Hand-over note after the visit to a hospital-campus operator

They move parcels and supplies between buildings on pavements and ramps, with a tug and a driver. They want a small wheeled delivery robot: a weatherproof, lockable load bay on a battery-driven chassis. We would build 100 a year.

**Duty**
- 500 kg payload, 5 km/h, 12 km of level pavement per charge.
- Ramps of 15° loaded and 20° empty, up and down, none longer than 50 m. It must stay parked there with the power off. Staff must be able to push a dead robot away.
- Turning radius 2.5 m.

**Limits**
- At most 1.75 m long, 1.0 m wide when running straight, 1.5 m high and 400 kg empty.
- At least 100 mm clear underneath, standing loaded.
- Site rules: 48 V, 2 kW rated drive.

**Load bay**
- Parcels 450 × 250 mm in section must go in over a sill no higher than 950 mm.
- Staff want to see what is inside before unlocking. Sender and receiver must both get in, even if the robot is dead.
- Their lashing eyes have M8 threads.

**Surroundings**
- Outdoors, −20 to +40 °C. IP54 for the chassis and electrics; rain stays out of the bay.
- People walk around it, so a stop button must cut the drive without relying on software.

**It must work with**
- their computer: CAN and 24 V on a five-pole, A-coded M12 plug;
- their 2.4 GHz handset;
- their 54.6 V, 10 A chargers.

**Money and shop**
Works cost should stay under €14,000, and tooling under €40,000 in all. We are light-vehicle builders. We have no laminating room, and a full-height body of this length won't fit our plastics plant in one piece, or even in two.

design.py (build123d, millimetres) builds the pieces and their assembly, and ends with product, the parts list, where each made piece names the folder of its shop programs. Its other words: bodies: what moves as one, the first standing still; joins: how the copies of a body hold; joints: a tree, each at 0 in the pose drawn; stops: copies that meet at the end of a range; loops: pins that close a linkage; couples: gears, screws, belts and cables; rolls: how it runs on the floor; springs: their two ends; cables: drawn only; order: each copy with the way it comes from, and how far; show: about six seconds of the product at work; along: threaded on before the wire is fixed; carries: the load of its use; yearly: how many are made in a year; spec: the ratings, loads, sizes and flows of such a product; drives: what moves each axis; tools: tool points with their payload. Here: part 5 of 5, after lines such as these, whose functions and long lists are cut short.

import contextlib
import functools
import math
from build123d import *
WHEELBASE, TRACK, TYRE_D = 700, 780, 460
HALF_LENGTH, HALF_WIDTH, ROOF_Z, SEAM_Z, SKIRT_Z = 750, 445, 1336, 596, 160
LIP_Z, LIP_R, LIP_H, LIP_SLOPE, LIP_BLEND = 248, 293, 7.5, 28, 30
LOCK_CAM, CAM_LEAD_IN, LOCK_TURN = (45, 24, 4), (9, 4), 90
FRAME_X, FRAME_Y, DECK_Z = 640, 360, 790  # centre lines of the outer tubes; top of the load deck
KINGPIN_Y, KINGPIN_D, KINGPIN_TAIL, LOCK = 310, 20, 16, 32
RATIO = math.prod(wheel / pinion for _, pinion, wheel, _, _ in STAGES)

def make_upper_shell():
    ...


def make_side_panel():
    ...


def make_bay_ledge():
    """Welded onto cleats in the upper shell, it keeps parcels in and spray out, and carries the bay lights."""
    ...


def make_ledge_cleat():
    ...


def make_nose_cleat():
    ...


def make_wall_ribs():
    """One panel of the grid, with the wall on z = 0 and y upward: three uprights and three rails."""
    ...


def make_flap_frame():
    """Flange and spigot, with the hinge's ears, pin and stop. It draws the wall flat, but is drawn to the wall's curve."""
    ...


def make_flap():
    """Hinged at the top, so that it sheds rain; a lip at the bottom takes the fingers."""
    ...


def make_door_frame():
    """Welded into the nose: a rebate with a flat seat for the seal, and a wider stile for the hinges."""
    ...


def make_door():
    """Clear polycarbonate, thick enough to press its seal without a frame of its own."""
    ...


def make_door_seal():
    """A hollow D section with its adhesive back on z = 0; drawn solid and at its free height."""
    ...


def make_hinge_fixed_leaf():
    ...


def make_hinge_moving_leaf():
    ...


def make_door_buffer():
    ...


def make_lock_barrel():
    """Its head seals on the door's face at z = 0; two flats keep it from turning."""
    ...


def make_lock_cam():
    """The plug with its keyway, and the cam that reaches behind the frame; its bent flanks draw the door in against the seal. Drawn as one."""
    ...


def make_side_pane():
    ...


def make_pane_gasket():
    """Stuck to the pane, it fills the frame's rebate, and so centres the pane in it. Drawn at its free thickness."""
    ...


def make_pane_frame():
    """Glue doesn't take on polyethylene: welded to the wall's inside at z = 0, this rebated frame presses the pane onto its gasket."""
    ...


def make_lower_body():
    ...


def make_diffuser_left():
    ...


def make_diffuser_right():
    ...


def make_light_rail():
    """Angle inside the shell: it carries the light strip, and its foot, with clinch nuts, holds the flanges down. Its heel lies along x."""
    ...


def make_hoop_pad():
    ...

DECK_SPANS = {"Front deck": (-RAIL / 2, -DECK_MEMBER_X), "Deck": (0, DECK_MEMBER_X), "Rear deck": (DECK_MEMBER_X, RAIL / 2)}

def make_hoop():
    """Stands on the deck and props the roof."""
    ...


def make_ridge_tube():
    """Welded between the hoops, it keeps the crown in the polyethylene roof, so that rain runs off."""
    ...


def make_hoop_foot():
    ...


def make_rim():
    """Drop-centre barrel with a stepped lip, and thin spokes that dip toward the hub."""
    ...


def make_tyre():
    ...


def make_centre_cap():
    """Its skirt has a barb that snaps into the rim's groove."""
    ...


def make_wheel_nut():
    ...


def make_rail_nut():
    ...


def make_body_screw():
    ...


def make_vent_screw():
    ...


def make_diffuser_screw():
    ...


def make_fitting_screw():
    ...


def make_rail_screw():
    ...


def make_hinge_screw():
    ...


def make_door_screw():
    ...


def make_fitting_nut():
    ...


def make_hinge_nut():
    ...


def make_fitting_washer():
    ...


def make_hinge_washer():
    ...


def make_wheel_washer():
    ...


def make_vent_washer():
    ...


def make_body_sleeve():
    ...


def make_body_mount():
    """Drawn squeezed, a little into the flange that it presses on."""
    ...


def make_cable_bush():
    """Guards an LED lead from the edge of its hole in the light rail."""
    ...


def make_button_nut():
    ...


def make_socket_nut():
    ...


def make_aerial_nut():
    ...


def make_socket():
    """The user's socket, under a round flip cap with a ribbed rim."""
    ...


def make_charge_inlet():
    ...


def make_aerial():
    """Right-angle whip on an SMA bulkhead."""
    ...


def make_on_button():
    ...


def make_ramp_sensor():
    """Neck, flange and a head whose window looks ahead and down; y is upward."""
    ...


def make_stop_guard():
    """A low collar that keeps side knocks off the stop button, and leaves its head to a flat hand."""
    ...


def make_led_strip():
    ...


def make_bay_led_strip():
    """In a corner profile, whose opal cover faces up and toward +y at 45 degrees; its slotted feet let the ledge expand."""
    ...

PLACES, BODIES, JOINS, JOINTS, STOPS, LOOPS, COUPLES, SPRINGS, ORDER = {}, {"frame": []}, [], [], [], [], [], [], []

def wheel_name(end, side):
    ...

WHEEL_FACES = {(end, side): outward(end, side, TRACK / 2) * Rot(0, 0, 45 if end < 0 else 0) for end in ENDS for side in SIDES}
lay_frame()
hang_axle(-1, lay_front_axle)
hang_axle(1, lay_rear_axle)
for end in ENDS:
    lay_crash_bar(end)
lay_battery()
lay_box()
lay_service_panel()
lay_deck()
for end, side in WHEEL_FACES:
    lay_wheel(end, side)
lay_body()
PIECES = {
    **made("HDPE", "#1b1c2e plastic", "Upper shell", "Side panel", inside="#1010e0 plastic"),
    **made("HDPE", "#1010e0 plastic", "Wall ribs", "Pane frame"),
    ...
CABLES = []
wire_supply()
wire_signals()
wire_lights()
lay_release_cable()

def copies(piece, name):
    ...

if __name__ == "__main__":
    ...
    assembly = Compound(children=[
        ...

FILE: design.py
        *copies(make_ridge_tube(), "Ridge tube"),  # Ridge tube
        *copies(make_hoop(), "Hoop"),  # Hoop
        *copies(make_hoop_foot(), "Hoop foot"),  # Hoop foot
        *copies(make_hoop_pad(), "Hoop pad"),  # Hoop pad
        *copies(make_lower_body(), "Lower body"),  # Lower body
        *copies(make_aerial(), "Aerial"),  # Aerial
        *copies(make_aerial_nut(), "Aerial nut"),  # Aerial nut
        *copies(make_on_button(), "On button"),  # On button
        *copies(make_ramp_sensor(), "Ramp sensor"),  # Ramp sensor
        *copies(make_button_nut(), "Button nut"),  # Button nut
        *copies(make_body_sleeve(), "Body sleeve"),  # Body sleeve
        *copies(make_body_mount(), "Body mount"),  # Body mount
        *copies(make_upper_shell(), "Upper shell"),  # Upper shell
        *copies(make_bay_ledge(), "Bay ledge"),  # Bay ledge
        *copies(make_side_panel(), "Side panel"),  # Side panel
        *copies(make_ledge_cleat(), "Ledge cleat"),  # Ledge cleat
        *copies(make_nose_cleat(), "Nose cleat"),  # Nose cleat
        *copies(make_wall_ribs(), "Wall ribs"),  # Wall ribs
        *copies(make_flap_frame(), "Flap frame"),  # Flap frame
        *copies(make_flap(), "Flap"),  # Flap
        *copies(make_door_frame(), "Door frame"),  # Door frame
        *copies(make_door(), "Door"),  # Door
        *copies(make_door_seal(), "Door seal"),  # Door seal
        *copies(make_door_buffer(), "Door buffer"),  # Door buffer
        *copies(make_hinge_fixed_leaf(), "Hinge fixed leaf"),  # Hinge fixed leaf
        *copies(make_hinge_moving_leaf(), "Hinge moving leaf"),  # Hinge moving leaf
        *copies(make_hinge_screw(), "Hinge screw"),  # Hinge screw
        *copies(make_door_screw(), "Door screw"),  # Door screw
        *copies(make_hinge_washer(), "Hinge washer"),  # Hinge washer
        *copies(make_hinge_nut(), "Hinge nut"),  # Hinge nut
        *copies(make_lock_barrel(), "Lock barrel"),  # Lock barrel
        *copies(make_lock_cam(), "Lock cam"),  # Lock cam
        *copies(make_pane_frame(), "Pane frame"),  # Pane frame
        *copies(make_side_pane(), "Side pane"),  # Side pane
        *copies(make_pane_gasket(), "Pane gasket"),  # Pane gasket
        *copies(make_fitting_screw(), "Fitting screw"),  # Fitting screw
        *copies(make_fitting_washer(), "Fitting washer"),  # Fitting washer
        *copies(make_fitting_nut(), "Fitting nut"),  # Fitting nut
        *copies(make_light_rail(), "Light rail"),  # Light rail
        *copies(make_rail_nut(), "Rail nut"),  # Rail nut
        *copies(make_cable_bush(), "Cable bush"),  # Cable bush
        *copies(make_bay_led_strip(), "Bay LED strip"),  # Bay LED strip
        *copies(make_rail_screw(), "Rail screw"),  # Rail screw
        *copies(make_led_strip(), "LED strip"),  # LED strip
        *copies(make_diffuser_left(), "Diffuser left"),  # Diffuser left
        *copies(make_diffuser_screw(), "Diffuser screw"),  # Diffuser screw
        *copies(make_vent_washer(), "Vent washer"),  # Vent washer
        *copies(make_vent_screw(), "Vent screw"),  # Vent screw
        *copies(make_socket(), "Socket"),  # Socket
        *copies(make_charge_inlet(), "Charge inlet"),  # Charge inlet
        *copies(make_stop_guard(), "Stop guard"),  # Stop guard
        *copies(make_socket_nut(), "Socket nut"),  # Socket nut
        *copies(make_diffuser_right(), "Diffuser right"),  # Diffuser right
        *copies(make_body_screw(), "Body screw"),  # Body screw
        *copies(make_rim(), "Rim"),  # Rim
        *copies(make_tyre(), "Tyre"),  # Tyre
        *copies(make_wheel_washer(), "Wheel washer"),  # Wheel washer
        *copies(make_wheel_nut(), "Wheel nut"),  # Wheel nut
        *copies(make_centre_cap(), "Centre cap"),  # Centre cap
    ])

WHEEL_SPEED = math.degrees(5e6 / 3600 / (TYRE_D / 2))  # 5 km/h

product = {
    "name": "Delivery robot",
    "yearly": 100,
    "pieces": PIECES,
    "bodies": BODIES,
    "joins": JOINS,
    "joints": JOINTS,
    "stops": STOPS,
    "loops": LOOPS,
    "couples": COUPLES,
    "springs": SPRINGS,
    "cables": CABLES,
    "order": ORDER,
    # 2 kW at 3000 rpm is 6.4 N m, with 12 N m for 3 minutes and 16 N m for one; the reducer passes 92 % of it.
    # Fully laden on 15 degrees it takes 530 N m to climb, for 3 minutes at most, and 490 N m to hold. The brake gives 550 N m, 600 with the gears' friction.
    # With the load's centre amidships or ahead, and up to 250 above the deck, the body then pitches 2.3 degrees on springs and tyres, and 1090 N stay on the front wheels.
    # Slopes over 7 degrees, to 15 laden and 20 empty, are climbed, parked on and backed down with the nose uphill, at 1 km/h and 560 N m at most;
    # a stop there takes 0.3 m, and lifts the front wheels by 5 at most. Parking there still lacks a second brake, and laden slopes lack load weighing. Steering at a standstill takes 90 N m.
    # So the ramp sensor measures the fall of the ground 0.7 to 3 m ahead, the tilt sensor the slope underneath, and the board slows the robot
    # as their sum grows, and stops it short of 7 degrees; from 5 km/h on the level that takes 0.8 m.
    "drives": [{"joint": "drive", "by": ["Motor stator-1", "Motor rotor-1"], "rated": round(6.4 * RATIO * 0.92), "peak": round(16 * RATIO * 0.92), "speed": round(WHEEL_SPEED), "brake": True},
               {"joint": "steering", "by": ["Servo case-1", "Servo output-1"], "rated": 200, "peak": 400, "speed": 25}],
    "tools": [{"on": "Deck-1", "at": [0, 0, DECK_Z], "payload_kg": 500}],
    "rolls": {"along": [-1, 0, 0], "wheels": [[wheel_name(*corner), f"Tyre-{k}"] for k, corner in enumerate(WHEEL_FACES, 1)], "driven_by": wheel_name(1, -1)},
    "carries": [{"on": [*[name + "-1" for name in DECK_SPANS], "Deck-2"], "newtons": 4900}],
    "show": [{"light": True, "seconds": 0.5}, {"move": {"drive": 180}, "seconds": 1.5}, {"move": {"drive": 300, "steering": LOCK}, "seconds": 1.5},
             {"move": {"drive": 480, "steering": -LOCK}, "seconds": 2.5}, {"move": {"drive": 600, "steering": 0}, "seconds": 1.5},
             {"move": {"door lock": LOCK_TURN}, "seconds": 0.3}, {"move": {"door": 110}, "seconds": 1}],
    "spec": {"size": [None, 2 * (HALF_WIDTH + LIP_H), ROOF_Z], "grams": 335000, "volts": 48, "watts": 2000, "ip": 54,
             "loads": [{"joint": "steering", "newton_metres": 400}, {"joint": "drive", "newton_metres": 800}]},
}
